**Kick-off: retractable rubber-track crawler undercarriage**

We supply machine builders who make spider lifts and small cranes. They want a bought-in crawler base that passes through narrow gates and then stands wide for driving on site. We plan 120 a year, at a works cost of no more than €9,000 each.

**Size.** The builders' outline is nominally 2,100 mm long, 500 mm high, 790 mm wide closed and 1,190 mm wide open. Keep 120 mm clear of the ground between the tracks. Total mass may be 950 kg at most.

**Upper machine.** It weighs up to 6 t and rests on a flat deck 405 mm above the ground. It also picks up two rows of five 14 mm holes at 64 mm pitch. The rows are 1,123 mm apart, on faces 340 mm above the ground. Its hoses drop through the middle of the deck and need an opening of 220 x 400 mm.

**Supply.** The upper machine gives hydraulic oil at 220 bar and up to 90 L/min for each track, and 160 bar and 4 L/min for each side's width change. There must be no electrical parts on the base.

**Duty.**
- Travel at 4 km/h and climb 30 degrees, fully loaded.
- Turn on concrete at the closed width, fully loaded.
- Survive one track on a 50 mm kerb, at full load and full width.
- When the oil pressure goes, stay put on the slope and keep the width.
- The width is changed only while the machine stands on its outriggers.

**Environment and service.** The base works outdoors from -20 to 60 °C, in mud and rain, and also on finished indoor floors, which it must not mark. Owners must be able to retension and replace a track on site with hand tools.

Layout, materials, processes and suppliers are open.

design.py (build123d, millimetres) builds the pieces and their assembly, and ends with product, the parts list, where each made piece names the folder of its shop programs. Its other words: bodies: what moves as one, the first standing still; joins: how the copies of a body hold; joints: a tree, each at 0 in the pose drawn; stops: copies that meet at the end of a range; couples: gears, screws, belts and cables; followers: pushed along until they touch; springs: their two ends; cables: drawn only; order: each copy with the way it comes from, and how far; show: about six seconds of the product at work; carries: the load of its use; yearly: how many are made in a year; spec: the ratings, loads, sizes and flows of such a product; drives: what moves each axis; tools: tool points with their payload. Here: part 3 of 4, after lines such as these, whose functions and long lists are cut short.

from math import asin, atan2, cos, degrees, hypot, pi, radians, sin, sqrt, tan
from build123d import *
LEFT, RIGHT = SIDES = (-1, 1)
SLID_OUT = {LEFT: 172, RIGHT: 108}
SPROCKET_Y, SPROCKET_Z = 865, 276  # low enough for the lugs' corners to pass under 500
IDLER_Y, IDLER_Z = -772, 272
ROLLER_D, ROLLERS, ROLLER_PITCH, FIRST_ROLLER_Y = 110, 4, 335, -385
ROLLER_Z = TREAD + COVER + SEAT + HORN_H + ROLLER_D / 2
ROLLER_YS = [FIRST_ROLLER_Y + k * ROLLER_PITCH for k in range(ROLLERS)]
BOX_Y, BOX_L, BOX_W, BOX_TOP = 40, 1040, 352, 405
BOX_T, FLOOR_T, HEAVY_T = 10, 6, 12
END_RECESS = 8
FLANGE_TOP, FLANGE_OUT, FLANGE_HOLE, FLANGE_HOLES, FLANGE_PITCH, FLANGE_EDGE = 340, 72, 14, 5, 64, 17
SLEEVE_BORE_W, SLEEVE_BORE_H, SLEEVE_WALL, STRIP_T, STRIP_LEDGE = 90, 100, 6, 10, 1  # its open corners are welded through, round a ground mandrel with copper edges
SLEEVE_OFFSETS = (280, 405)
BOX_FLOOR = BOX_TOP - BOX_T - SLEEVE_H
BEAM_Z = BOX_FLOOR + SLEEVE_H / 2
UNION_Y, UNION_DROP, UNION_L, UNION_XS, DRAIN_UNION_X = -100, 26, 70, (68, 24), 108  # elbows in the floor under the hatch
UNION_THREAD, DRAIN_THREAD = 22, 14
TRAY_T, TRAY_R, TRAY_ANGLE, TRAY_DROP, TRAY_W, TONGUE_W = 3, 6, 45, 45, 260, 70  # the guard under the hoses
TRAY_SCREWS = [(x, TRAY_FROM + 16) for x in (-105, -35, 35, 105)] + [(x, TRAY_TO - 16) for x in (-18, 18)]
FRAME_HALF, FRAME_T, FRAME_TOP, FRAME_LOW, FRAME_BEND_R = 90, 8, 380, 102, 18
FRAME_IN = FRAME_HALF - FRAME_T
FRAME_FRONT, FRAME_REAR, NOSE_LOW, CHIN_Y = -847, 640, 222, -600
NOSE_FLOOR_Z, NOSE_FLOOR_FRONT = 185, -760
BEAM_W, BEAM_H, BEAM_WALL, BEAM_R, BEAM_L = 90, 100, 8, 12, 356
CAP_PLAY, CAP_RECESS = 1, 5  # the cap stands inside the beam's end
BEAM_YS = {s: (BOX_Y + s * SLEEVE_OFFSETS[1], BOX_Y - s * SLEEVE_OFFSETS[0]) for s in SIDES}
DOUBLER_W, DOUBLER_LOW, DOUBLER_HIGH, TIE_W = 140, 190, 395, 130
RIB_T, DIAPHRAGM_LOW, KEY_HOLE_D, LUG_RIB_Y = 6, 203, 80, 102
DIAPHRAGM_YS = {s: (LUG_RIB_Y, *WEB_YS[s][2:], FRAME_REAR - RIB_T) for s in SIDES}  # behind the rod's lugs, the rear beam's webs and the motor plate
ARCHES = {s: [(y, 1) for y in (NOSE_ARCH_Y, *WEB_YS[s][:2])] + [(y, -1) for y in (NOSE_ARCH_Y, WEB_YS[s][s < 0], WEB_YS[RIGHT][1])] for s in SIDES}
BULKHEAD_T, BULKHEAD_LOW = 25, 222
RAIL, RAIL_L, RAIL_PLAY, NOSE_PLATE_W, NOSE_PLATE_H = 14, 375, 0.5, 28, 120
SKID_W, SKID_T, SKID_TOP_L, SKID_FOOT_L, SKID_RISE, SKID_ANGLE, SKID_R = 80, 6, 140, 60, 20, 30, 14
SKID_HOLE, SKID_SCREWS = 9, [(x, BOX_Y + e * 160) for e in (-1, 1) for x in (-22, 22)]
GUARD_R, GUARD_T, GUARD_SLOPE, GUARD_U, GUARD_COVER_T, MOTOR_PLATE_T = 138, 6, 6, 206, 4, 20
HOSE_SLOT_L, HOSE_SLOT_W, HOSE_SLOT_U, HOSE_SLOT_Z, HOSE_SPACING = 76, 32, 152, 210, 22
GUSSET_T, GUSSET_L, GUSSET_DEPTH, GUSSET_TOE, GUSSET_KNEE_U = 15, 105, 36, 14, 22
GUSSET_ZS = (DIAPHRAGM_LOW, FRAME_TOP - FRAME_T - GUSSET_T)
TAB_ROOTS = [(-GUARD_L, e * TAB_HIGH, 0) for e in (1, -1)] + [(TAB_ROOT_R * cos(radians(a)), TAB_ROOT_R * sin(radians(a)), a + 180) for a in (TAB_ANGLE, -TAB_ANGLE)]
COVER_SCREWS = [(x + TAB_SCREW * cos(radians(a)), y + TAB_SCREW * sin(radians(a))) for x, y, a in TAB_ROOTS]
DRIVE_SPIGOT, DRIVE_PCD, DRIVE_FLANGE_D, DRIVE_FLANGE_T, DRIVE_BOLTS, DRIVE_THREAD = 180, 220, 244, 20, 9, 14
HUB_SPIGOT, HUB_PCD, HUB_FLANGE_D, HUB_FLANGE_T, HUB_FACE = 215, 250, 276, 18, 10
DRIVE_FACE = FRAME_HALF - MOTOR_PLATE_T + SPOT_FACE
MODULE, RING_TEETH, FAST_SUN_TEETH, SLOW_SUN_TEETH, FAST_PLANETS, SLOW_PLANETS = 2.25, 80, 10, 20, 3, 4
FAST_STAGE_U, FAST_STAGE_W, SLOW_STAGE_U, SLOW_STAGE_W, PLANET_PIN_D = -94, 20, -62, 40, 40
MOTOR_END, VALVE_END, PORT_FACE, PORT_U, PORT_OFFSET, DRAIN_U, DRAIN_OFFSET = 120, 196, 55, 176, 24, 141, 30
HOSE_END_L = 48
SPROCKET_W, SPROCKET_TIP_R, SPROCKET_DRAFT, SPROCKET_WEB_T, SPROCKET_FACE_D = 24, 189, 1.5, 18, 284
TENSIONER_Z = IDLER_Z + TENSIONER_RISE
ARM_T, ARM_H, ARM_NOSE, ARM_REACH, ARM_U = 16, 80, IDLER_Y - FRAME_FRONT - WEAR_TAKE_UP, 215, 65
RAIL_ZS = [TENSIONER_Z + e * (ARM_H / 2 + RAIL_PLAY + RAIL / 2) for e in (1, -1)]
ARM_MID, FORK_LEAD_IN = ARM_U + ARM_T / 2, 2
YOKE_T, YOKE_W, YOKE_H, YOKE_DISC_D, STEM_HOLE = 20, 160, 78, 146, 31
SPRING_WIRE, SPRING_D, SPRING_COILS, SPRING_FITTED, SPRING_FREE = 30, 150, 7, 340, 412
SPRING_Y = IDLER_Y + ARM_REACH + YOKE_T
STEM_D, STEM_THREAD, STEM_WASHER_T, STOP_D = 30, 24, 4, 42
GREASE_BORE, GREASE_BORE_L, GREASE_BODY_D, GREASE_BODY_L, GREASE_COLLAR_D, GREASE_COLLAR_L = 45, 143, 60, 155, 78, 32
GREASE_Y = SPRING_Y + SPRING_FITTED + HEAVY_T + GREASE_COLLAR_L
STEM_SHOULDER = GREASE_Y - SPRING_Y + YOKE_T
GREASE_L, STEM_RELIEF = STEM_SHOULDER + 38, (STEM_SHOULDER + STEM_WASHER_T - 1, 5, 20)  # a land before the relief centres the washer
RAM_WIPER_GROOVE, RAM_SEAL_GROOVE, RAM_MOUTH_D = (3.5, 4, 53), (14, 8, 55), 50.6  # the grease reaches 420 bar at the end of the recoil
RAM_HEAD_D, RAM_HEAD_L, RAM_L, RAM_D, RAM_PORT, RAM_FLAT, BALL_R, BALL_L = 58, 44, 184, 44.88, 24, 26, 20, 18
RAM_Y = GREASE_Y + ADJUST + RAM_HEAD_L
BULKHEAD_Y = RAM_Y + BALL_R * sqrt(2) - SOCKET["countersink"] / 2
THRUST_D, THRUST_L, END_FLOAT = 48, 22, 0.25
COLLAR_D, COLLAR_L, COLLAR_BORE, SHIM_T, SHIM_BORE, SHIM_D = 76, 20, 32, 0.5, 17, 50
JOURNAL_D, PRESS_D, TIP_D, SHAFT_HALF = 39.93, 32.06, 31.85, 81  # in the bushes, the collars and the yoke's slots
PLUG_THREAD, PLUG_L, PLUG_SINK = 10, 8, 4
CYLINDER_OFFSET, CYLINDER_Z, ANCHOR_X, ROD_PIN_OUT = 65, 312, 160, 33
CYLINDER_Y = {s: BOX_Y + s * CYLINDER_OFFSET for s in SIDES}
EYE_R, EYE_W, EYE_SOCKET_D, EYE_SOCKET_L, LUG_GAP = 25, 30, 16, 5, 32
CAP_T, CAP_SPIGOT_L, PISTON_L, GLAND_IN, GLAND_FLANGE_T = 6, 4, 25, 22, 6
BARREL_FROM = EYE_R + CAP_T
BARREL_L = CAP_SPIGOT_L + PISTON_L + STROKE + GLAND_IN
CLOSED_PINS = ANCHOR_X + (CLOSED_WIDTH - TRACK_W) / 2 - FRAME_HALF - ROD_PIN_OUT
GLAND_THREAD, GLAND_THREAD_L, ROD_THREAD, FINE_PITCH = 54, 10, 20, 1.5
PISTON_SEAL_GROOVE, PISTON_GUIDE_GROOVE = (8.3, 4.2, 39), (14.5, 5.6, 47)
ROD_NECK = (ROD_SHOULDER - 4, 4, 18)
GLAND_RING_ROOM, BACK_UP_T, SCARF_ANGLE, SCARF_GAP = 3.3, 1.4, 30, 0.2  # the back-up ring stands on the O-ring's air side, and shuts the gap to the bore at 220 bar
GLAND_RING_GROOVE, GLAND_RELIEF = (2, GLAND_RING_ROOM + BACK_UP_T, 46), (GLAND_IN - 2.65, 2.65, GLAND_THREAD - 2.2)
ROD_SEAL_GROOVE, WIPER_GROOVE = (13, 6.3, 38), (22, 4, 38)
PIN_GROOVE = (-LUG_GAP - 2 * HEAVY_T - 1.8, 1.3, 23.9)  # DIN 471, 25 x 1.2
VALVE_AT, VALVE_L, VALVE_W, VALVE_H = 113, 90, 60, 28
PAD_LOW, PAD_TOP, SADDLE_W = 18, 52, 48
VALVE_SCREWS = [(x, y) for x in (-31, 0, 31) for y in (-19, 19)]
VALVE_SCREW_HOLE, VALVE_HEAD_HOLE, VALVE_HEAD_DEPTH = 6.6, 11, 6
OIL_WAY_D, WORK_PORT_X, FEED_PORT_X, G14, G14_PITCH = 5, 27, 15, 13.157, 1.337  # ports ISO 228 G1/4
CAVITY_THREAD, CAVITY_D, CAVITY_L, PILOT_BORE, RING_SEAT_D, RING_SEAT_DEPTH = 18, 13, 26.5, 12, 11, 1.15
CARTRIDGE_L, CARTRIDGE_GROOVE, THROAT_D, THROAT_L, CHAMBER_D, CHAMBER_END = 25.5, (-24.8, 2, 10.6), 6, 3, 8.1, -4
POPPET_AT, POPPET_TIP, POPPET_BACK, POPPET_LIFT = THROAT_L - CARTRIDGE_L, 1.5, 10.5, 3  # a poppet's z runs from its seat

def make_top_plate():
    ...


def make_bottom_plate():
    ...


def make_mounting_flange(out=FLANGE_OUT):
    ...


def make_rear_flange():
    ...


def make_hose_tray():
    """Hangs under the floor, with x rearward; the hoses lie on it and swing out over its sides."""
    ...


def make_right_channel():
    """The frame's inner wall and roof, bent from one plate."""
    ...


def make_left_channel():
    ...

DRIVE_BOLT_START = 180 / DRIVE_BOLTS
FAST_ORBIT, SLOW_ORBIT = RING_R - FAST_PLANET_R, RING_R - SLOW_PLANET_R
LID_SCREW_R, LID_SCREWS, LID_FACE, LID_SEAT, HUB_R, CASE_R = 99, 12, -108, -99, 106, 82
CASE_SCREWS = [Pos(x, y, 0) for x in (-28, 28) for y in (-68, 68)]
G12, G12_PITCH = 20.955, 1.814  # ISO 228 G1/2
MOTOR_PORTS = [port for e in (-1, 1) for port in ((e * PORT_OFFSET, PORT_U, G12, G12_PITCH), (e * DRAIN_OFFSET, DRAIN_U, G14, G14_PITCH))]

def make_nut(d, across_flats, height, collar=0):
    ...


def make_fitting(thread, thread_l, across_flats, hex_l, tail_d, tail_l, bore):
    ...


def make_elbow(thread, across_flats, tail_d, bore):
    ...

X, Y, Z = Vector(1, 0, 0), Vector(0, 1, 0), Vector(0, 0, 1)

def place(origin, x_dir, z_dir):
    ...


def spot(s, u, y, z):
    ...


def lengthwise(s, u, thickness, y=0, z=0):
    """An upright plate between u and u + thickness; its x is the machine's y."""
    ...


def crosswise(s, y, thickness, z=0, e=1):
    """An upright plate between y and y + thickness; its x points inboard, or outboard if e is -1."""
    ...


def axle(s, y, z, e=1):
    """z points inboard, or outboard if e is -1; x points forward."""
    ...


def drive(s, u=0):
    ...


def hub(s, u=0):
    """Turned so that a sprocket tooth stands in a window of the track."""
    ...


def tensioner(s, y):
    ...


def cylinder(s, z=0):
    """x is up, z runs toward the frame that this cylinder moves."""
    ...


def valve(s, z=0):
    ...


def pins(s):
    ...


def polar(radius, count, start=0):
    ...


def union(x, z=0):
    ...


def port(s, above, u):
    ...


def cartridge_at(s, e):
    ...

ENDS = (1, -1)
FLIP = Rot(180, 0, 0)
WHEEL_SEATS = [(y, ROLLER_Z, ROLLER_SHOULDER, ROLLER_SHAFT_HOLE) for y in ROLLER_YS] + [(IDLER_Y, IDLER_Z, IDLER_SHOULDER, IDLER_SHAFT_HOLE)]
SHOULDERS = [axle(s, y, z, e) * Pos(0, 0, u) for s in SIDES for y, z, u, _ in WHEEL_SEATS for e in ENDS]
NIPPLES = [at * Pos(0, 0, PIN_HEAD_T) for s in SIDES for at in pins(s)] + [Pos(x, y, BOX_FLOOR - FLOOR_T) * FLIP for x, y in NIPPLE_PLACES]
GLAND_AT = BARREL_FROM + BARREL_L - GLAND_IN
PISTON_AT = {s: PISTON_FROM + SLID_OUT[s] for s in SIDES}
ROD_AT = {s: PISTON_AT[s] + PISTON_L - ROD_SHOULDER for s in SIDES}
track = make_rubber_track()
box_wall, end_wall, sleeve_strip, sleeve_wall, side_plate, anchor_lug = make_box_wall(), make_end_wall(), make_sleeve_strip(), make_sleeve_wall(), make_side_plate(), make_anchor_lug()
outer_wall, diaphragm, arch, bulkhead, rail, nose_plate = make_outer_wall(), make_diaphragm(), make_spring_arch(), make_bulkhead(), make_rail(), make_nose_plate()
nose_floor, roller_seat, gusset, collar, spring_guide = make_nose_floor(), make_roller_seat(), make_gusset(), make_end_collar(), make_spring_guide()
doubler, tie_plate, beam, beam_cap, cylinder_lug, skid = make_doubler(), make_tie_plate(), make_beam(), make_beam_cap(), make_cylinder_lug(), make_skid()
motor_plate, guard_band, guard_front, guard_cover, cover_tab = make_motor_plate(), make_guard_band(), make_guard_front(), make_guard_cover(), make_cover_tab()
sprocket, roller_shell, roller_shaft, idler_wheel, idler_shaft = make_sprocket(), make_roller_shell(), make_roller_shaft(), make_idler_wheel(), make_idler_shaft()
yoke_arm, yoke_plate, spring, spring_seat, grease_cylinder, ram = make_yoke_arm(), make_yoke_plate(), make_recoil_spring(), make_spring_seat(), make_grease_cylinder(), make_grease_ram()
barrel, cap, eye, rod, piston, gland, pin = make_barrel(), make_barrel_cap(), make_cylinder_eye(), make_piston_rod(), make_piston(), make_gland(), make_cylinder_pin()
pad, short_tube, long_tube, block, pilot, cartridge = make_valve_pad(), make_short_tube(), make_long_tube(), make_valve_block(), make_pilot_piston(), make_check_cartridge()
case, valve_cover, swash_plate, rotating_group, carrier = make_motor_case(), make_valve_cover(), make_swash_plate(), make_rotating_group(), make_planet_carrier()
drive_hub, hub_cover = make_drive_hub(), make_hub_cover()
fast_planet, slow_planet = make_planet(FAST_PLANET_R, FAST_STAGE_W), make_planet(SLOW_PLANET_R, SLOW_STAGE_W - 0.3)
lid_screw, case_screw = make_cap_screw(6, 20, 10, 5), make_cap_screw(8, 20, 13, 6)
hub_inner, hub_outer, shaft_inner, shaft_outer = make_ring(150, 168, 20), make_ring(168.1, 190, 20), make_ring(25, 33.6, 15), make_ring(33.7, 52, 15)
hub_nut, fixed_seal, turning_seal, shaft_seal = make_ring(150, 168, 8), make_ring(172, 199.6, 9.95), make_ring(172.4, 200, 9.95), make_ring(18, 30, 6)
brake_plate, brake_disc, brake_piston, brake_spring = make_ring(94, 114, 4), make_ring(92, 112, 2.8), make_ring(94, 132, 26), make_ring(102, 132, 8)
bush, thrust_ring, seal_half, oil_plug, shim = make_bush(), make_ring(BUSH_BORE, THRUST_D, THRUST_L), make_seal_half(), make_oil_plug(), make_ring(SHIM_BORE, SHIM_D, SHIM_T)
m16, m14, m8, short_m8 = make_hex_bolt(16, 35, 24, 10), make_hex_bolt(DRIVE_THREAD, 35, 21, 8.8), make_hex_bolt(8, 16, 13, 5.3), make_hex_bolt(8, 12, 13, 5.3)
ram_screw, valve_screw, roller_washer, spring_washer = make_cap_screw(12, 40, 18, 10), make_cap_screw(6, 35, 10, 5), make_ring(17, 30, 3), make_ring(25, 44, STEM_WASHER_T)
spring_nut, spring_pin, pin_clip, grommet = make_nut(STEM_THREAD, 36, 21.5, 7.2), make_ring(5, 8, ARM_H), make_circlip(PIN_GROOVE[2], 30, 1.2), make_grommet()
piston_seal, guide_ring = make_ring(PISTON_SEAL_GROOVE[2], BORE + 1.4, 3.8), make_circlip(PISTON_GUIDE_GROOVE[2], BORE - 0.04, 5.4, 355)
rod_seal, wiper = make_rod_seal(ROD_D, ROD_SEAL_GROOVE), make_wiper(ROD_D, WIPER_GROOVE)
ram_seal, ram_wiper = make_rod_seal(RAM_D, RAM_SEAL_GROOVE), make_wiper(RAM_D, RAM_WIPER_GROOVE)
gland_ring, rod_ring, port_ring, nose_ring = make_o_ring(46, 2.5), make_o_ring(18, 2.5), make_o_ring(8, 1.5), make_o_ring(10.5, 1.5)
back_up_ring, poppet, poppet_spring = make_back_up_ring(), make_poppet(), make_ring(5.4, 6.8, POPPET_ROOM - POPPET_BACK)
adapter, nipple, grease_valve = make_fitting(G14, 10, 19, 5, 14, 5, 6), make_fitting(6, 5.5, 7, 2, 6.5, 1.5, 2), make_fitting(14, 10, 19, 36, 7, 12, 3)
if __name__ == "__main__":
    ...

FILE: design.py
    hose_end, drain_end = make_fitting(G12, 14, 27, 12, 25, HOSE_END_L - 12, 12), make_fitting(G14, 12, 19, 10, 18, HOSE_END_L - 10, 6)
    hose_union, drain_union = make_elbow(UNION_THREAD, 27, 25, 12), make_elbow(DRAIN_THREAD, 19, 18, 6)
    hose_nut, drain_nut, drain_plug = make_nut(UNION_THREAD, 30, 7), make_nut(DRAIN_THREAD, 19, 6), make_fitting(G14, 12, 19, 5, 14, 1, 0)

    assembly = Compound(children=[
        Location((0, BOX_Y, BOX_TOP - BOX_T)) * make_top_plate(),  # Top plate-1
        Location((0, BOX_Y, BOX_FLOOR - FLOOR_T)) * make_bottom_plate(),  # Bottom plate-1
        *[place((s * (BOX_W - BOX_T) / 2 - e * BOX_T / 2, BOX_Y, BEAM_Z), Y * e, X * e) * box_wall for s in SIDES for e in ENDS],  # Box wall
        *[place((0, BOX_Y + e * (BOX_L / 2 - END_RECESS), BEAM_Z), X, Y * -e) * end_wall for e in ENDS],  # End wall
        Location((0, BOX_Y - BOX_L / 2, FLANGE_TOP - HEAVY_T), (0, 0, 180)) * make_mounting_flange(),  # Mounting flange-1
        Location((0, BOX_Y + BOX_L / 2, FLANGE_TOP - HEAVY_T)) * make_rear_flange(),  # Rear flange-1
        *[place((0, BOX_Y + e * y, BEAM_Z + k * SLEEVE_BORE_H / 2), X, Z * k) * sleeve_strip for e in ENDS for y in SLEEVE_OFFSETS for k in ENDS],  # Sleeve strip
        *[place((0, BOX_Y + e * y + k * SLEEVE_BORE_W / 2, BEAM_Z), X, Y * k) * sleeve_wall for e in ENDS for y in SLEEVE_OFFSETS for k in ENDS],  # Sleeve wall
        *[place((s * (BOX_W / 2 + BOX_T), BOX_Y, 0), Y * -s, X * -s) * side_plate for s in SIDES],  # Side plate
        *[place((-s * ANCHOR_X, CYLINDER_Y[s] + (e * (LUG_GAP + HEAVY_T) - s * HEAVY_T) / 2, CYLINDER_Z), X * -s, Y * s) * anchor_lug for s in SIDES for e in ENDS],  # Anchor lug
        place((0, 0, BOX_FLOOR - FLOOR_T), Y, Z) * make_hose_tray(),  # Hose tray-1
        *[Pos(x, y, BOX_FLOOR - FLOOR_T - TRAY_T) * FLIP * short_m8 for x, y in TRAY_SCREWS],  # Tray screw, thread lock
        *[union(s * x) * hose_union for s in SIDES for x in UNION_XS],  # Hose union
        *[union(s * x, FLOOR_T) * hose_nut for s in SIDES for x in UNION_XS],  # Hose union nut
        *[union(s * DRAIN_UNION_X) * drain_union for s in SIDES],  # Drain union
        *[union(s * DRAIN_UNION_X, FLOOR_T) * drain_nut for s in SIDES],  # Drain union nut

        Location(spot(LEFT, 0, 0, 0)) * make_left_channel(),  # Left channel-1
        Location(spot(RIGHT, 0, 0, 0)) * make_right_channel(),  # Right channel-1
        *[lengthwise(s, -FRAME_HALF, FRAME_T) * outer_wall for s in SIDES],  # Outer wall
        *[crosswise(s, y, RIB_T) * diaphragm for s in SIDES for y in DIAPHRAGM_YS[s]],  # Diaphragm
        *[crosswise(s, y, RIB_T, TENSIONER_Z) * Rot(0, 0, 90 - 90 * e) * Pos(0, -TENSIONER_Z, 0) * arch for s in SIDES for y, e in ARCHES[s]],  # Spring arch
        *[place(spot(s, 0, BULKHEAD_Y + BULKHEAD_T, 0), X, -Y) * bulkhead for s in SIDES],  # Bulkhead
        *[Location(spot(s, 0, 0, NOSE_FLOOR_Z)) * nose_floor for s in SIDES],  # Nose floor
        *[lengthwise(s, u, HEAVY_T, y, ROLLER_Z) * roller_seat for s in SIDES for u in (FRAME_IN - HEAVY_T, -FRAME_IN) for y in ROLLER_YS],  # Roller seat
        *[place(spot(s, e * (FRAME_IN - RAIL / 2), FRAME_FRONT, z), X, Y) * rail for s in SIDES for e in ENDS for z in RAIL_ZS],  # Rail
        *[crosswise(s, FRAME_FRONT - GUARD_T, GUARD_T, e=e) * nose_plate for s in SIDES for e in ENDS],  # Nose plate
        *[place(spot(s, e * (FRAME_IN - RAIL / 2), FRAME_FRONT - GUARD_T, z), X, -Y) * m8 for s in SIDES for e in ENDS for z in RAIL_ZS],  # Nose screw, thread lock
        *[lengthwise(s, FRAME_HALF, FRAME_T, y, (DOUBLER_LOW + DOUBLER_HIGH) / 2) * doubler for s in SIDES for y in BEAM_YS[s]],  # Doubler
        *[place(spot(s, 0, y, FRAME_TOP), X * -s, Z) * tie_plate for s in SIDES for y in BEAM_YS[s]],  # Tie plate
        *[lengthwise(s, FRAME_HALF + FRAME_T, BEAM_L, y, BEAM_Z) * beam for s in SIDES for y in BEAM_YS[s]],  # Beam
        *[lengthwise(s, FRAME_HALF + FRAME_T + BEAM_L - CAP_RECESS - FLOOR_T, FLOOR_T, y, BEAM_Z - CAP_PLAY / 2) * beam_cap for s in SIDES for y in BEAM_YS[s]],  # Beam cap
        *[place(spot(s, FRAME_HALF + ROD_PIN_OUT, CYLINDER_Y[s], CYLINDER_Z + e * LUG_GAP / 2), X * -s, Z * e) * cylinder_lug for s in SIDES for e in ENDS],  # Cylinder lug
        *[place(spot(s, FRAME_HALF, SPROCKET_Y, SPROCKET_Z), Y, X * s) * motor_plate for s in SIDES],  # Motor plate
        *[place(spot(s, 0, FRAME_REAR, z + GUSSET_T * (s > 0)), X * -s, Z * -s) * gusset for s in SIDES for z in GUSSET_ZS],  # Gusset
        *[lengthwise(s, FRAME_HALF, GUARD_U - FRAME_HALF, SPROCKET_Y, SPROCKET_Z) * guard_band for s in SIDES],  # Guard band
        *[crosswise(s, FRAME_REAR - GUARD_T, GUARD_T, SPROCKET_Z) * guard_front for s in SIDES],  # Guard front
        *[crosswise(s, FRAME_REAR - GUARD_T, GUARD_T, HOSE_SLOT_Z) * Pos(HOSE_SLOT_U, 0, 0) * grommet for s in SIDES],  # Hose grommet
        *[lengthwise(s, GUARD_U - FRAME_T, FRAME_T, SPROCKET_Y + x, SPROCKET_Z + y) * Rot(0, 0, a) * cover_tab for s in SIDES for x, y, a in TAB_ROOTS],  # Cover tab
        *[lengthwise(s, GUARD_U, GUARD_COVER_T, SPROCKET_Y, SPROCKET_Z) * guard_cover for s in SIDES],  # Guard cover
        *[axle(s, SPROCKET_Y + x, SPROCKET_Z + y) * Pos(0, 0, GUARD_U + GUARD_COVER_T) * short_m8 for s in SIDES for x, y in COVER_SCREWS],  # Cover screw, thread lock
        *[place(spot(s, 0, BOX_Y, FRAME_TOP), Y, Z) * skid for s in SIDES],  # Skid

        *[Location(spot(s, x, y, FRAME_TOP + SKID_T)) * m8 for s in SIDES for x, y in SKID_SCREWS],  # Skid screw, thread lock

        *[Location(spot(s, 0, 0, 0)) * track for s in SIDES],  # Rubber track
        *[axle(s, y, ROLLER_Z) * roller_shell for s in SIDES for y in ROLLER_YS],  # Roller shell
        *[axle(s, y, ROLLER_Z) * roller_shaft for s in SIDES for y in ROLLER_YS],  # Roller shaft
        *[lengthwise(s, u, SHIM_T, y, ROLLER_Z) * shim for s in SIDES for y in ROLLER_YS for u in (FRAME_IN - SHIM_T, -FRAME_IN)],  # Roller shim
        *[axle(s, y, ROLLER_Z, e) * Pos(0, 0, FRAME_HALF) * roller_washer for s in SIDES for y in ROLLER_YS for e in ENDS],  # Roller washer
        *[axle(s, y, ROLLER_Z, e) * Pos(0, 0, FRAME_HALF + 3) * m16 for s in SIDES for y in ROLLER_YS for e in ENDS],  # Roller bolt, thread lock
        *[axle(s, IDLER_Y, IDLER_Z) * idler_wheel for s in SIDES],  # Idler wheel
        *[place(spot(s, 0, IDLER_Y, IDLER_Z), Z, X * -s) * idler_shaft for s in SIDES],  # Idler shaft
        *[at * Pos(0, 0, -THRUST_L - END_FLOAT) * bush for at in SHOULDERS],  # Wheel bush
        *[at * FLIP * thrust_ring for at in SHOULDERS],  # Thrust ring
        *[at * Pos(0, 0, -THRUST_L - END_FLOAT) * seal_half for at in SHOULDERS],  # Turning wheel seal
        *[at * FLIP * seal_half for at in SHOULDERS],  # Fixed wheel seal
        *[at * collar for at in SHOULDERS],  # End collar
        *[axle(s, y, z) * Pos(0, 0, SHAFT_HALF - hole["depth"] - PLUG_SINK) * oil_plug for s in SIDES for y, z, _, hole in WHEEL_SEATS],  # Oil plug

        *[lengthwise(s, u, ARM_T, IDLER_Y, TENSIONER_Z) * yoke_arm for s in SIDES for u in (ARM_U, -ARM_U - ARM_T)],  # Yoke arm
        *[Location(spot(s, e * ARM_MID, IDLER_Y, TENSIONER_Z - ARM_H / 2)) * spring_pin for s in SIDES for e in ENDS],  # Idler pin
        *[tensioner(s, SPRING_Y - YOKE_T) * FLIP * yoke_plate for s in SIDES],  # Yoke plate
        *[tensioner(s, SPRING_Y) * FLIP * spring_guide for s in SIDES],  # Spring guide
        *[tensioner(s, SPRING_Y + SPRING_FITTED) * spring for s in SIDES],  # Recoil spring
        *[tensioner(s, GREASE_Y - GREASE_COLLAR_L) * spring_seat for s in SIDES],  # Spring seat
        *[tensioner(s, GREASE_Y) * grease_cylinder for s in SIDES],  # Grease cylinder
        *[tensioner(s, GREASE_Y - STEM_SHOULDER) * spring_washer for s in SIDES],  # Spring washer
        *[tensioner(s, GREASE_Y - STEM_SHOULDER - STEM_WASHER_T) * spring_nut for s in SIDES],  # Spring nut
        *[tensioner(s, GREASE_Y - sum(RAM_SEAL_GROOVE[:2]) + 0.35) * FLIP * ram_seal for s in SIDES],  # Ram seal
        *[tensioner(s, GREASE_Y - sum(RAM_WIPER_GROOVE[:2]) + 0.1) * FLIP * ram_wiper for s in SIDES],  # Ram wiper
        *[tensioner(s, RAM_Y) * ram for s in SIDES],  # Grease ram
        *[tensioner(s, BULKHEAD_Y + BULKHEAD_T) * FLIP * ram_screw for s in SIDES],  # Ram screw, thread lock
        *[axle(s, RAM_Y - RAM_PORT, TENSIONER_Z, -1) * Pos(0, 0, RAM_FLAT) * grease_valve for s in SIDES],  # Grease valve

        *[hub(s) * sprocket for s in SIDES],  # Sprocket
        *[hub(s, HUB_FACE - SPROCKET_WEB_T) * at * FLIP * m14 for s in SIDES for at in polar(HUB_PCD / 2, DRIVE_BOLTS)],  # Sprocket bolt, thread lock
        *[drive(s, FRAME_HALF) * at * m14 for s in SIDES for at in polar(DRIVE_PCD / 2, DRIVE_BOLTS, DRIVE_BOLT_START)],  # Drive bolt, thread lock
        *[drive(s) * case for s in SIDES],  # Motor case
        *[drive(s) * valve_cover for s in SIDES],  # Motor valve cover
        *[drive(s) * swash_plate for s in SIDES],  # Swash plate
        *[drive(s) * rotating_group for s in SIDES],  # Motor rotor
        *[drive(s, u) * shaft_inner for s in SIDES for u in (-15, MOTOR_END)],  # Rotor bearing inner ring
        *[drive(s, u) * shaft_outer for s in SIDES for u in (-15, MOTOR_END)],  # Rotor bearing outer ring
        *[drive(s, -22) * shaft_seal for s in SIDES],  # Rotor seal
        *[drive(s, u) * brake_plate for s in SIDES for u in (68, 75, 82)],  # Brake plate
        *[drive(s, u) * brake_disc for s in SIDES for u in (72.1, 79.1)],  # Brake disc
        *[drive(s, 86) * brake_piston for s in SIDES],  # Brake piston
        *[drive(s, 112) * brake_spring for s in SIDES],  # Brake spring pack
        *[drive(s) * carrier for s in SIDES],  # Planet carrier
        *[drive(s, FAST_STAGE_U) * at * fast_planet for s in SIDES for at in polar(FAST_ORBIT, FAST_PLANETS)],  # Fast planet
        *[drive(s, SLOW_STAGE_U) * at * slow_planet for s in SIDES for at in polar(SLOW_ORBIT, SLOW_PLANETS)],  # Slow planet
        *[hub(s) * drive_hub for s in SIDES],  # Drive hub
        *[hub(s) * hub_cover for s in SIDES],  # Hub cover
        *[hub(s, LID_FACE) * at * FLIP * lid_screw for s in SIDES for at in polar(LID_SCREW_R, LID_SCREWS)],  # Hub cover screw
        *[drive(s, MOTOR_END + 6) * at * case_screw for s in SIDES for at in CASE_SCREWS],  # Motor cover screw
        *[drive(s, u) * hub_inner for s in SIDES for u in (-12, 12)],  # Hub bearing inner ring
        *[drive(s, u) * hub_outer for s in SIDES for u in (-12, 12)],  # Hub bearing outer ring
        *[drive(s, -20) * hub_nut for s in SIDES],  # Hub bearing lock ring
        *[drive(s, 42.05) * fixed_seal for s in SIDES],  # Fixed face seal
        *[drive(s, 32.05) * turning_seal for s in SIDES],  # Turning face seal
        *[port(s, e * PORT_OFFSET, PORT_U) * hose_end for s in SIDES for e in ENDS],  # Hose end
        *[port(s, DRAIN_OFFSET, DRAIN_U) * drain_end for s in SIDES],  # Drain hose end
        *[port(s, -DRAIN_OFFSET, DRAIN_U) * drain_plug for s in SIDES],  # Drain plug

        *[cylinder(s, BARREL_FROM) * barrel for s in SIDES],  # Cylinder barrel
        *[cylinder(s, EYE_R) * cap for s in SIDES],  # Barrel cap
        *[at * eye for s in SIDES for at in (place(cylinder(s).position, X * s, Y), place(cylinder(s, CLOSED_PINS + SLID_OUT[s]).position, X * -s, Z))],  # Cylinder eye
        *[cylinder(s, ROD_AT[s]) * rod for s in SIDES],  # Piston rod
        *[cylinder(s, ROD_AT[s] + ROD_NECK[0] + ROD_NECK[1] / 2) * rod_ring for s in SIDES],  # Rod O-ring
        *[cylinder(s, PISTON_AT[s]) * piston for s in SIDES],  # Piston
        *[cylinder(s, PISTON_AT[s] + PISTON_SEAL_GROOVE[0] + 0.2) * piston_seal for s in SIDES],  # Piston seal
        *[cylinder(s, PISTON_AT[s] + PISTON_GUIDE_GROOVE[0] + 0.1) * guide_ring for s in SIDES],  # Guide ring
        *[cylinder(s, GLAND_AT) * gland for s in SIDES],  # Gland
        *[cylinder(s, GLAND_AT + GLAND_RING_GROOVE[0] + GLAND_RING_ROOM / 2) * gland_ring for s in SIDES],  # Gland O-ring
        *[cylinder(s, GLAND_AT + GLAND_RING_GROOVE[0] + GLAND_RING_ROOM) * back_up_ring for s in SIDES],  # Gland back-up ring
        *[cylinder(s, GLAND_AT + ROD_SEAL_GROOVE[0] + 0.35) * rod_seal for s in SIDES],  # Rod seal
        *[cylinder(s, GLAND_AT + WIPER_GROOVE[0] + 0.1) * wiper for s in SIDES],  # Wiper
        *[at * pin for s in SIDES for at in pins(s)],  # Cylinder pin
        *[at * Pos(0, 0, PIN_GROOVE[0] + 0.05) * pin_clip for s in SIDES for at in pins(s)],  # Pin circlip
        *[at * nipple for at in NIPPLES],  # Grease nipple
        *[valve(s) * pad for s in SIDES],  # Valve pad
        *[valve(s) * Rot(0, 0, 180) * short_tube for s in SIDES],  # Short tube
        *[valve(s) * long_tube for s in SIDES],  # Long tube
        *[valve(s, PAD_TOP) * block for s in SIDES],  # Valve block
        *[valve(s, PAD_TOP + VALVE_H / 2) * Rot(0, 90, 0) * pilot for s in SIDES],  # Pilot piston
        *[cartridge_at(s, e) * cartridge for s in SIDES for e in ENDS],  # Check cartridge
        *[cartridge_at(s, e) * Pos(0, 0, POPPET_AT) * poppet for s in SIDES for e in ENDS],  # Poppet
        *[cartridge_at(s, e) * Pos(0, 0, POPPET_AT + POPPET_BACK) * poppet_spring for s in SIDES for e in ENDS],  # Poppet spring
        *[cartridge_at(s, e) * Pos(0, 0, CARTRIDGE_GROOVE[0] + CARTRIDGE_GROOVE[1] / 2) * nose_ring for s in SIDES for e in ENDS],  # Cartridge O-ring
        *[valve(s, PAD_TOP + VALVE_H / 2) * Pos(e * FEED_PORT_X, VALVE_W / 2, 0) * Rot(-90, 0, 0) * adapter for s in SIDES for e in ENDS],  # Port adapter
        *[valve(s, PAD_TOP + RING_SEAT_DEPTH / 2) * Pos(e * WORK_PORT_X, 0, 0) * port_ring for s in SIDES for e in ENDS],  # Port O-ring
        *[valve(s, PAD_TOP + VALVE_H - VALVE_HEAD_DEPTH) * Pos(x, y, 0) * valve_screw for s in SIDES for x, y in VALVE_SCREWS],  # Valve screw
    ])


# ---------------------------------------------------------------- the product

SIDE_NAME = {LEFT: "left", RIGHT: "right"}


def of(piece, s, count=1):
    """The copies of a piece on one side; the left side's are numbered first."""
    return [f"{piece}-{(s > 0) * count + k + 1}" for k in range(count)]


def one(piece, s, k=0, count=1):
    return of(piece, s, count)[k]


def every(piece, count):
    return [f"{piece}-{k + 1}" for k in range(count)]


def made(name, material, finish, **more):
    return {name: {"folder": name.lower().replace(" ", "_"), "material": material, "finish": finish, **more}}


def bought(name, sold_as, material=None, finish=None, grams=None, **more):
    given = {"bought": sold_as, "material": material, "finish": finish, "grams": grams, **more}
    return {name: {key: value for key, value in given.items() if value is not None}}


def thread(male, d, pitch, start, end):
    start, end = (p if isinstance(p, tuple) else (0, 0, p) for p in (start, end))
    return {"male": male, "d": d, "pitch": pitch, "from": list(start), "to": list(end)}


def stud(d, pitch, length):
    return [thread(True, d, pitch, 0, -length)]


def tapped_ring(d, pitch, places, z0, z1):
    return [thread(False, d, pitch, (at.position.X, at.position.Y, z0), (at.position.X, at.position.Y, z1)) for at in places]


S355, S690, C45, CRMO, IRON, NBR = "structural steel S355", "structural steel S690", "steel C45", "alloy steel 42CrMo4", "ductile iron", "rubber NBR"
BOX_GREY, FRAME_GREY, BLACK, TRACK_GREY, ZINC = "#6c727e paint", "#3d4555 paint", "#1d1d20 paint", "#aeaba3 rubber", "zinc steel"
TRAVEL_DRIVE = "travel drive: axial-piston hydraulic motor 36 cm3, 220 bar, with 110 N m brake and planetary reducer 44:1"
FACE_SEAL, CHECK_VALVE = "floating face seal 50 x 65 for a 68 housing", "check valve cartridge M18 x 1.5, 250 bar"
PIECES = {}
for name in ("Top plate", "Bottom plate", "Box wall", "End wall", "Mounting flange", "Rear flange", "Sleeve strip", "Sleeve wall", "Side plate", "Anchor lug", "Hose tray"):
    PIECES |= made(name, S690 if name == "Side plate" else S355, BOX_GREY)
for name in ("Left channel", "Right channel", "Outer wall", "Diaphragm", "Spring arch", "Bulkhead", "Nose floor", "Roller seat", "Rail", "Nose plate", "Doubler", "Tie plate",
             "Cylinder lug", "Motor plate", "Gusset", "Guard band", "Guard front", "Guard cover", "Cover tab", "Skid"):
    PIECES |= made(name, S355, FRAME_GREY)
for name in ("Beam", "Beam cap", "Yoke arm", "Yoke plate", "Spring guide", "Spring seat", "Barrel cap", "Cylinder eye", "Valve pad"):
    PIECES |= made(name, S355, BLACK)
for piece in (
    made("Sprocket", CRMO, BLACK), made("Idler wheel", CRMO, BLACK), made("Roller shell", CRMO, BLACK),
    made("Roller shaft", CRMO, "blackened steel"), made("Idler shaft", CRMO, "blackened steel"), made("End collar", C45, ZINC),
    made("Recoil spring", "spring steel", BLACK), made("Grease cylinder", C45, BLACK, threads=[thread(True, STEM_THREAD, 3, sum(STEM_RELIEF[:2]), GREASE_L)]),
    made("Grease ram", C45, "chrome"),
    made("Cylinder barrel", S355, BLACK, threads=[thread(False, GLAND_THREAD, FINE_PITCH, BARREL_L - GLAND_THREAD_L, BARREL_L)]),
    made("Gland", IRON, "blackened steel", threads=[thread(True, GLAND_THREAD, FINE_PITCH, 10, GLAND_RELIEF[0])]),
    made("Piston rod", C45, "chrome", threads=[thread(True, ROD_THREAD, FINE_PITCH, 0, ROD_NECK[0])]),
    made("Piston", IRON, "steel", threads=[thread(False, ROD_THREAD, FINE_PITCH, 0, PISTON_L - 5)]),
    made("Short tube", "mild steel S235", BLACK), made("Long tube", "mild steel S235", BLACK), made("Cylinder pin", CRMO, ZINC),
    made("Valve block", "aluminium 6061-T6", "aluminium"), made("Pilot piston", C45, "steel"),
    # Forged core bars and steel cords are moulded into the track
    bought("Rubber track", "rubber track 230 x 52.5 x 84, non-marking", "rubber NR", TRACK_GREY, 92000),
    bought("Motor case", TRAVEL_DRIVE, IRON, BLACK, 17300, threads=[
        *tapped_ring(DRIVE_THREAD, 2, polar(DRIVE_PCD / 2, DRIVE_BOLTS, DRIVE_BOLT_START), DRIVE_FACE, DRIVE_FACE - DRIVE_FLANGE_T),
        *tapped_ring(8, 1.25, CASE_SCREWS, MOTOR_END, MOTOR_END - 18), thread(True, 150, 2, -22, -12)]),
    bought("Motor valve cover", TRAVEL_DRIVE, IRON, BLACK, 5400, threads=[
        thread(False, d, pitch, (PORT_FACE, y, u), (PORT_FACE - 16, y, u)) for y, u, d, pitch in MOTOR_PORTS]),
    bought("Drive hub", TRAVEL_DRIVE, CRMO, BLACK, 13200, threads=[
        *tapped_ring(DRIVE_THREAD, 2, polar(HUB_PCD / 2, DRIVE_BOLTS), HUB_FACE, HUB_FACE + HUB_FLANGE_T),
        *tapped_ring(6, 1, polar(LID_SCREW_R, LID_SCREWS), LID_SEAT, LID_SEAT + 14)]),
    bought("Hub cover", TRAVEL_DRIVE, IRON, BLACK, 3100), bought("Hub bearing lock ring", TRAVEL_DRIVE, CRMO, "steel", 280, threads=[thread(False, 150, 2, 0, 8)]),
    bought("Hub cover screw", TRAVEL_DRIVE, CRMO, "blackened steel", 6, threads=stud(6, 1, 20)),
    bought("Motor cover screw", TRAVEL_DRIVE, CRMO, "blackened steel", 13, threads=stud(8, 1.25, 20)),
    *(bought(name, TRAVEL_DRIVE, CRMO, "steel", grams) for name, grams in (
        ("Swash plate", 1100), ("Motor rotor", 3800), ("Rotor bearing inner ring", 40), ("Rotor bearing outer ring", 90), ("Brake plate", 100), ("Brake piston", 1350),
        ("Brake spring pack", 170), ("Planet carrier", 2400), ("Fast planet", 560), ("Slow planet", 720), ("Hub bearing inner ring", 530),
        ("Hub bearing outer ring", 720), ("Fixed face seal", 250), ("Turning face seal", 250))),
    bought("Brake disc", TRAVEL_DRIVE, "sintered bronze", "bronze", 70), bought("Rotor seal", TRAVEL_DRIVE, NBR, "black rubber", 8),
    bought("Wheel bush", "flanged bush 40 x 46 x 25, lead bronze on steel", "phosphor bronze", "bronze", 105),
    bought("Thrust ring", "hardened inner ring IR 40 x 48 x 22", "bearing steel 100Cr6", "steel", 92),
    bought("Turning wheel seal", FACE_SEAL, "cast iron", "steel", 65), bought("Fixed wheel seal", FACE_SEAL, "cast iron", "steel", 65),
    bought("Oil plug", "taper plug DIN 906 M10 x 1, with sealant", C45, ZINC, 4, threads=stud(PLUG_THREAD, 1, PLUG_L)),
    bought("Roller shim", "shim washer 17 x 50, 0.5 thick or as the gap asks", "stainless steel 304", "steel", 7),
    bought("Pin circlip", "circlip DIN 471 25 x 1.2", "spring steel", "blackened steel", 2, flexible=True),
    bought("Ram seal", "rod seal 45 x 55 x 8, polyurethane, 500 bar", "TPU", "#2f62b0 plastic", 6),
    bought("Ram wiper", "wiper ring 45 x 53 x 4/7, polyurethane", "TPU", "#2f62b0 plastic", 3),
    bought("Piston seal", "piston seal 50 x 39 x 4.2, polyurethane", "TPU", "#2f62b0 plastic", 4),
    bought("Guide ring", "split guide strip 5.6 x 1.5 for a 50 bore", "PTFE", "#7a5a3a plastic", 4, flexible=True),
    bought("Rod seal", "rod seal 30 x 38 x 6.3, polyurethane", "TPU", "#2f62b0 plastic", 3),
    bought("Wiper", "wiper ring 30 x 38 x 4/7, polyurethane", "TPU", "#2f62b0 plastic", 2),
    bought("Gland O-ring", "ORING 46x2.5", NBR), bought("Rod O-ring", "ORING 18x2.5", NBR),
    bought("Gland back-up ring", "back-up ring 46 x 50 x 1.4, PTFE, scarf cut", "PTFE", "white plastic", 1, flexible=True),
    bought("Port O-ring", "ORING 8x1.5", NBR), bought("Cartridge O-ring", "ORING 10.5x1.5", NBR),
    bought("Hose grommet", "oval rubber grommet for a 76 x 32 slot in 6 plate", NBR, "black rubber", 16, flexible=True),
    # Roller, sprocket and drive bolts are of class 10.9, the other screws of 8.8
    bought("Roller bolt, thread lock", "ISO4017 M16x35", finish=ZINC), bought("Roller washer", "ISO7089 M16", finish=ZINC),
    bought("Sprocket bolt, thread lock", "ISO4017 M14x35", finish=ZINC), bought("Drive bolt, thread lock", "ISO4017 M14x35", finish=ZINC),
    bought("Cover screw, thread lock", "ISO4017 M8x12", finish=ZINC), bought("Skid screw, thread lock", "ISO4017 M8x16", finish=ZINC),
    bought("Nose screw, thread lock", "ISO4017 M8x16", finish=ZINC), bought("Tray screw, thread lock", "ISO4017 M8x12", finish=ZINC),
    bought("Ram screw, thread lock", "ISO4762 M12x40", finish=ZINC), bought("Valve screw", "ISO4762 M6x35", finish=ZINC),
    bought("Spring nut", "ISO7040 M24", finish=ZINC), bought("Spring washer", "ISO7089 M24", finish=ZINC),
    bought("Idler pin", "spring pin ISO 8752 8 x 80", "spring steel", "blackened steel", 19),
    bought("Check cartridge", CHECK_VALVE, C45, ZINC, 50, threads=stud(CAVITY_THREAD, FINE_PITCH, 9)),
    bought("Poppet", CHECK_VALVE, "bearing steel 100Cr6", "steel", 3), bought("Poppet spring", CHECK_VALVE, "spring steel", "steel", 1),
    bought("Port adapter", "port adapter G1/4, 250 bar", C45, ZINC, 22, threads=stud(G14, G14_PITCH, 10)),
    bought("Grease nipple", "cup-head grease nipple DIN 3405 M6", C45, ZINC, 2, threads=stud(6, 1, 5.5)),
    bought("Grease valve", "track adjuster grease valve M14 x 1.5", C45, ZINC, 95, threads=stud(14, FINE_PITCH, 10)),
    bought("Hose end", "crimped hose end G1/2, DN 12", C45, ZINC, 140, threads=stud(G12, G12_PITCH, 14)),
    bought("Drain hose end", "crimped hose end G1/4, DN 6", C45, ZINC, 70, threads=stud(G14, G14_PITCH, 12)),
    bought("Drain plug", "screw plug G1/4", C45, ZINC, 25, threads=stud(G14, G14_PITCH, 12)),
    bought("Hose union", "bulkhead elbow M22 x 1.5 with hose end, DN 12", C45, ZINC, 290, threads=[thread(True, UNION_THREAD, FINE_PITCH, 0, 30)]),
    bought("Drain union", "bulkhead elbow M14 x 1.5 with hose end, DN 6", C45, ZINC, 150, threads=[thread(True, DRAIN_THREAD, FINE_PITCH, 0, 30)]),
    bought("Hose union nut", "bulkhead nut M22 x 1.5", C45, ZINC, 22, threads=[thread(False, UNION_THREAD, FINE_PITCH, 0, 7)]),
    bought("Drain union nut", "bulkhead nut M14 x 1.5", C45, ZINC, 8, threads=[thread(False, DRAIN_THREAD, FINE_PITCH, 0, 6)]),
):
    PIECES |= piece

BODIES, JOINS, JOINTS, COUPLES, FOLLOWERS, STOPS, DRIVES, SPRINGS, HOSES = {"centre box": []}, [], [], [], [], [], [], [], []
UP, DOWN, FORE, AFT = [0, 0, 1], [0, 0, -1], [0, -1, 0], [0, 1, 0]


def weld(base, *copies):
    """MAG welds."""
    JOINS.extend([copy, base, "weld"] for copy in copies)


def put(copies, way=None, travel=0, **more):
    step = {"put": [copies] if isinstance(copies, str) else copies, **more}
    return step | {"from": list(way), "travel": travel} if way else step


def hinge(name, on, at, **more):
    JOINTS.append({"name": name, "type": "hinge", "on": on, "moves": name, "at": list(at), "axis": [1, 0, 0], **more})


def box_steps():
    """Each sleeve is welded round a mandrel, which stays in it until the box is welded and cold."""
    walls, ends, lugs = every("Box wall", 4), every("End wall", 2), every("Anchor lug", 4)
    strips, cheeks = every("Sleeve strip", 8), every("Sleeve wall", 8)
    weld("Bottom plate-1", *walls, *ends, *strips[1::2], *lugs, *every("Side plate", 2))
    weld("Top plate-1", *walls, *ends, *lugs, strips[0], strips[4])
    for k, flange in enumerate(("Rear flange-1", "Mounting flange-1")):
        weld(ends[k], flange, *walls[k::2])
        for wall in walls[k::2]:
            weld(wall, *strips[4 * k:4 * k + 4], *cheeks[4 * k:4 * k + 4])
    steps = [put("Bottom plate-1"), put(walls, UP, 20)]
    for k in range(4):
        (roof, floor), pair = strips[2 * k:2 * k + 2], cheeks[2 * k:2 * k + 2]
        weld(roof, *pair)
        weld(floor, *pair)
        steps += [{"group": f"sleeve {k + 1}", "steps": [put(floor), put(pair, UP, 20), put(roof, UP, 20)]}, put(f"@sleeve {k + 1}", UP, 140)]
    steps.append(put(ends, UP, 140))
    for s in SIDES:
        weld(one("Side plate", s), *of("Box wall", s, 2))
        weld(one("Side plate", -s), *of("Anchor lug", s, 2))
        steps += [{"group": f"{SIDE_NAME[s]} side plate", "steps": [put(one("Side plate", s)), put(of("Anchor lug", -s, 2), (-s, 0, 0), 30)]},
                  put(f"@{SIDE_NAME[s]} side plate", (s, 0, 0), 70)]
    return steps + [put("Top plate-1", UP, 30), put("Rear flange-1", AFT, 30), put("Mounting flange-1", FORE, 30)]


def frame_steps(s):
    """Welded in a jig, with dummy shafts between the walls, dummy sleeves on the beams, and the finished motor plate bolted to a dummy drive until it is cold."""
    channel, outer, plate = f"{SIDE_NAME[s].title()} channel-1", one("Outer wall", s), one("Motor plate", s)
    inboard, outboard = (-s, 0, 0), (s, 0, 0)
    across = of("Spring arch", s, len(ARCHES[s])) + of("Bulkhead", s) + of("Diaphragm", s, len(DIAPHRAGM_YS[s]))
    floor, seats, gussets = one("Nose floor", s), of("Roller seat", s, 2 * ROLLERS), of("Gusset", s, 2)
    rails, doublers, ties, beams, caps, tabs = (of(n, s, k) for n, k in (("Rail", 4), ("Doubler", 2), ("Tie plate", 2), ("Beam", 2), ("Beam cap", 2), ("Cover tab", 4)))
    band, front, lugs = one("Guard band", s), one("Guard front", s), of("Cylinder lug", s, 2)
    weld(channel, *across, floor, *rails[:2], *seats[:ROLLERS], outer, *doublers, *ties, *lugs, plate, front)
    weld(outer, *across, floor, *rails[2:], *seats[ROLLERS:], *gussets)
    weld(plate, band, across[-1], *gussets)
    weld(across[-1], *gussets)
    weld(band, front, *tabs[2:])
    weld(front, *tabs[:2])
    # A doubler's slots are welded full to the wall and dressed flush, so that the beam's webs pull on the cross plates behind them
    # A beam's root is welded through, on a 3 mm gap with a backing strip, and its toes are ground; the bead stands 4 at most
    for doubler, tie, beam, cap in zip(doublers, ties, beams, caps):
        weld(doubler, tie, beam)
        weld(beam, cap)
    return [put(channel), put(across, outboard, 180), put(floor, DOWN, 100), put(rails[:2] + seats[:ROLLERS], outboard, 30),
            {"group": f"{SIDE_NAME[s]} outer wall", "steps": [put(outer), put(rails[2:] + seats[ROLLERS:], inboard, 30)]}, put(f"@{SIDE_NAME[s]} outer wall", outboard, 50),
            put(plate, AFT, 60), put(gussets, outboard, 60), put(band, inboard, 40), put(front, inboard, 140), put(tabs, inboard, 30),
            put(doublers, inboard, 30), put(ties, UP, 30), put(lugs, inboard, 70), put(beams, inboard, 30), put(caps, inboard, 30)]


def wheel_parts(s, k):
    """Bushes, turning seals, fixed seals, thrust rings and collars of wheel k, the inboard one first; the idler comes after the rollers."""
    names = ("Wheel bush", "Turning wheel seal", "Fixed wheel seal", "Thrust ring", "End collar")
    return [of(name, s, 2 * len(WHEEL_SEATS))[2 * k:2 * k + 2] for name in names]


def with_shaft(s, k):
    return [copy for pair in wheel_parts(s, k)[2:] for copy in pair] + [one("Oil plug", s, k, len(WHEEL_SEATS))]


def wheel_steps(s, k, wheel, shaft):
    """The collars are pressed on with sealing compound; then the wheel is filled with SAE 90 through its shaft."""
    bushes, turning, fixed, rings, collars = wheel_parts(s, k)
    JOINS.extend([[part, wheel, "press"] for part in bushes + turning] + [[collar, part, "press"] for collar, seal in zip(collars, fixed) for part in (shaft, seal)])
    ways = ((-s, 0, 0), (s, 0, 0))
    steps = [put(wheel), put(bushes[0], ways[0], 50), put(bushes[1], ways[1], 50), put(shaft, ways[0], 170)]
    for end, way in enumerate(ways):
        steps += [put(rings[end], way, 60), put([turning[end], fixed[end]], way, 60), put(collars[end], way, 50)]
    return steps + [put(with_shaft(s, k)[-1], ways[0], 60)]


def idler_steps(s):
    """A press holds the spring at its fitted length while the nut is run onto the stem's shoulder; only then does the wheel go into the yoke."""
    side, arms, plate, cylinder = SIDE_NAME[s], of("Yoke arm", s, 2), one("Yoke plate", s), one("Grease cylinder", s)
    JOINS.extend([[pin, arm, "press"] for pin, arm in zip(of("Idler pin", s, 2), arms)] + [[one("Spring seat", s), cylinder, "press"]])
    weld(plate, one("Spring guide", s), *arms)
    return [put(cylinder), put(one("Spring seat", s), FORE, GREASE_L), put(one("Recoil spring", s), FORE, GREASE_L),
            {"group": f"{side} yoke", "steps": [put(plate), put(one("Spring guide", s), AFT, 20), put(arms, FORE, 20)]}, put(f"@{side} yoke", FORE, 100),
            put(one("Spring washer", s), FORE, 300), put(one("Spring nut", s), FORE, 300),
            {"group": f"{side} idler", "steps": wheel_steps(s, ROLLERS, one("Idler wheel", s), one("Idler shaft", s))}, put(f"@{side} idler", FORE, 220),
            put(of("Idler pin", s, 2), UP, 90), put(one("Ram seal", s), AFT, 40), put(one("Ram wiper", s), AFT, 20), put(one("Grease ram", s), AFT, 100)]


def cylinder_steps(s):
    side, out, back = SIDE_NAME[s], (s, 0, 0), (-s, 0, 0)
    barrel, pad, rod, eyes = one("Cylinder barrel", s), one("Valve pad", s), one("Piston rod", s), of("Cylinder eye", s, 2)
    tubes, cartridges, rings = of("Short tube", s) + of("Long tube", s), of("Check cartridge", s, 2), of("Cartridge O-ring", s, 2)
    checks = list(zip(cartridges, of("Poppet", s, 2), of("Poppet spring", s, 2)))
    weld(barrel, one("Barrel cap", s), pad)
    weld(one("Barrel cap", s), eyes[0])
    weld(rod, eyes[1])
    JOINS.extend([tube, part, "solder"] for tube in tubes for part in (pad, barrel))  # silver brazed with a torch
    # The cap is welded before the ports are drilled, and the tubes are brazed after the last weld; then the barrel is honed, and the pad faced
    # Gland and piston are screwed home with thread locker
    return [
        {"group": f"{side} barrel", "steps": [
            put(barrel), put(one("Barrel cap", s), back, 20), put(eyes[0], back, 20),
            {"group": f"{side} pad", "steps": [put(pad), put(tubes[0], back, 20), put(tubes[1], out, 20)]}, put(f"@{side} pad", UP, 30)]},
        put(f"@{side} barrel"),
        {"group": f"{side} rod", "steps": [
            put(rod), put(eyes[1], out, 20),
            {"group": f"{side} gland", "steps": [put(one("Gland", s)), put(one("Rod seal", s), out, 30), put(one("Wiper", s), out, 20),
                                                 put(one("Gland back-up ring", s), back, 20), put(one("Gland O-ring", s), back, 20)]},
            put(f"@{side} gland", back, 200), put(one("Rod O-ring", s), back, 30),
            {"group": f"{side} piston", "steps": [put(one("Piston", s)), put(one("Piston seal", s), back, 30), put(one("Guide ring", s), out, 30)]},
            put(f"@{side} piston", back, 40)]},
        put(f"@{side} rod", out, 200),
        {"group": f"{side} lock valve", "steps": [
            put(one("Valve block", s)), put(one("Pilot piston", s), out, 70),
            {"group": f"{side} first check", "steps": [put(list(checks[0])), put(rings[0], back, 10)]}, put(f"@{side} first check", out, 40),
            {"group": f"{side} second check", "steps": [put(list(checks[1])), put(rings[1], out, 10)]}, put(f"@{side} second check", back, 40),
            put(of("Port adapter", s, 2), (0, s, 0), 20), put(of("Port O-ring", s, 2), DOWN, 10)]}]


def drive_parts(s):
    """The travel drive's copies that stand, and those that turn with the hub and with the rotor."""
    standing = {"Motor case": 1, "Motor valve cover": 1, "Swash plate": 1, "Rotor bearing outer ring": 2, "Rotor seal": 1, "Brake plate": 3, "Brake piston": 1,
                "Brake spring pack": 1, "Hub bearing inner ring": 2, "Hub bearing lock ring": 1, "Fixed face seal": 1, "Motor cover screw": len(CASE_SCREWS)}
    fixed = [copy for name, count in standing.items() for copy in of(name, s, count)]
    with_hub = of("Drive hub", s) + of("Hub cover", s) + of("Hub cover screw", s, LID_SCREWS) + of("Hub bearing outer ring", s, 2) + of("Turning face seal", s)
    for ring, seat in (("Hub bearing inner ring", "Motor case"), ("Hub bearing outer ring", "Drive hub"), ("Rotor bearing inner ring", "Motor rotor")):
        JOINS.extend([copy, one(seat, s), "press"] for copy in of(ring, s, 2))
    JOINS.extend([ring, one(seat, s), "press"] for ring, seat in zip(of("Rotor bearing outer ring", s, 2), ("Motor case", "Motor valve cover")))
    return fixed, with_hub, of("Motor rotor", s) + of("Rotor bearing inner ring", s, 2) + of("Brake disc", s, 2)


def copies_in(steps):
    return [copy for step in steps for copy in (copies_in(step["steps"]) if "steps" in step else step["put"]) if copy[0] != "@"]
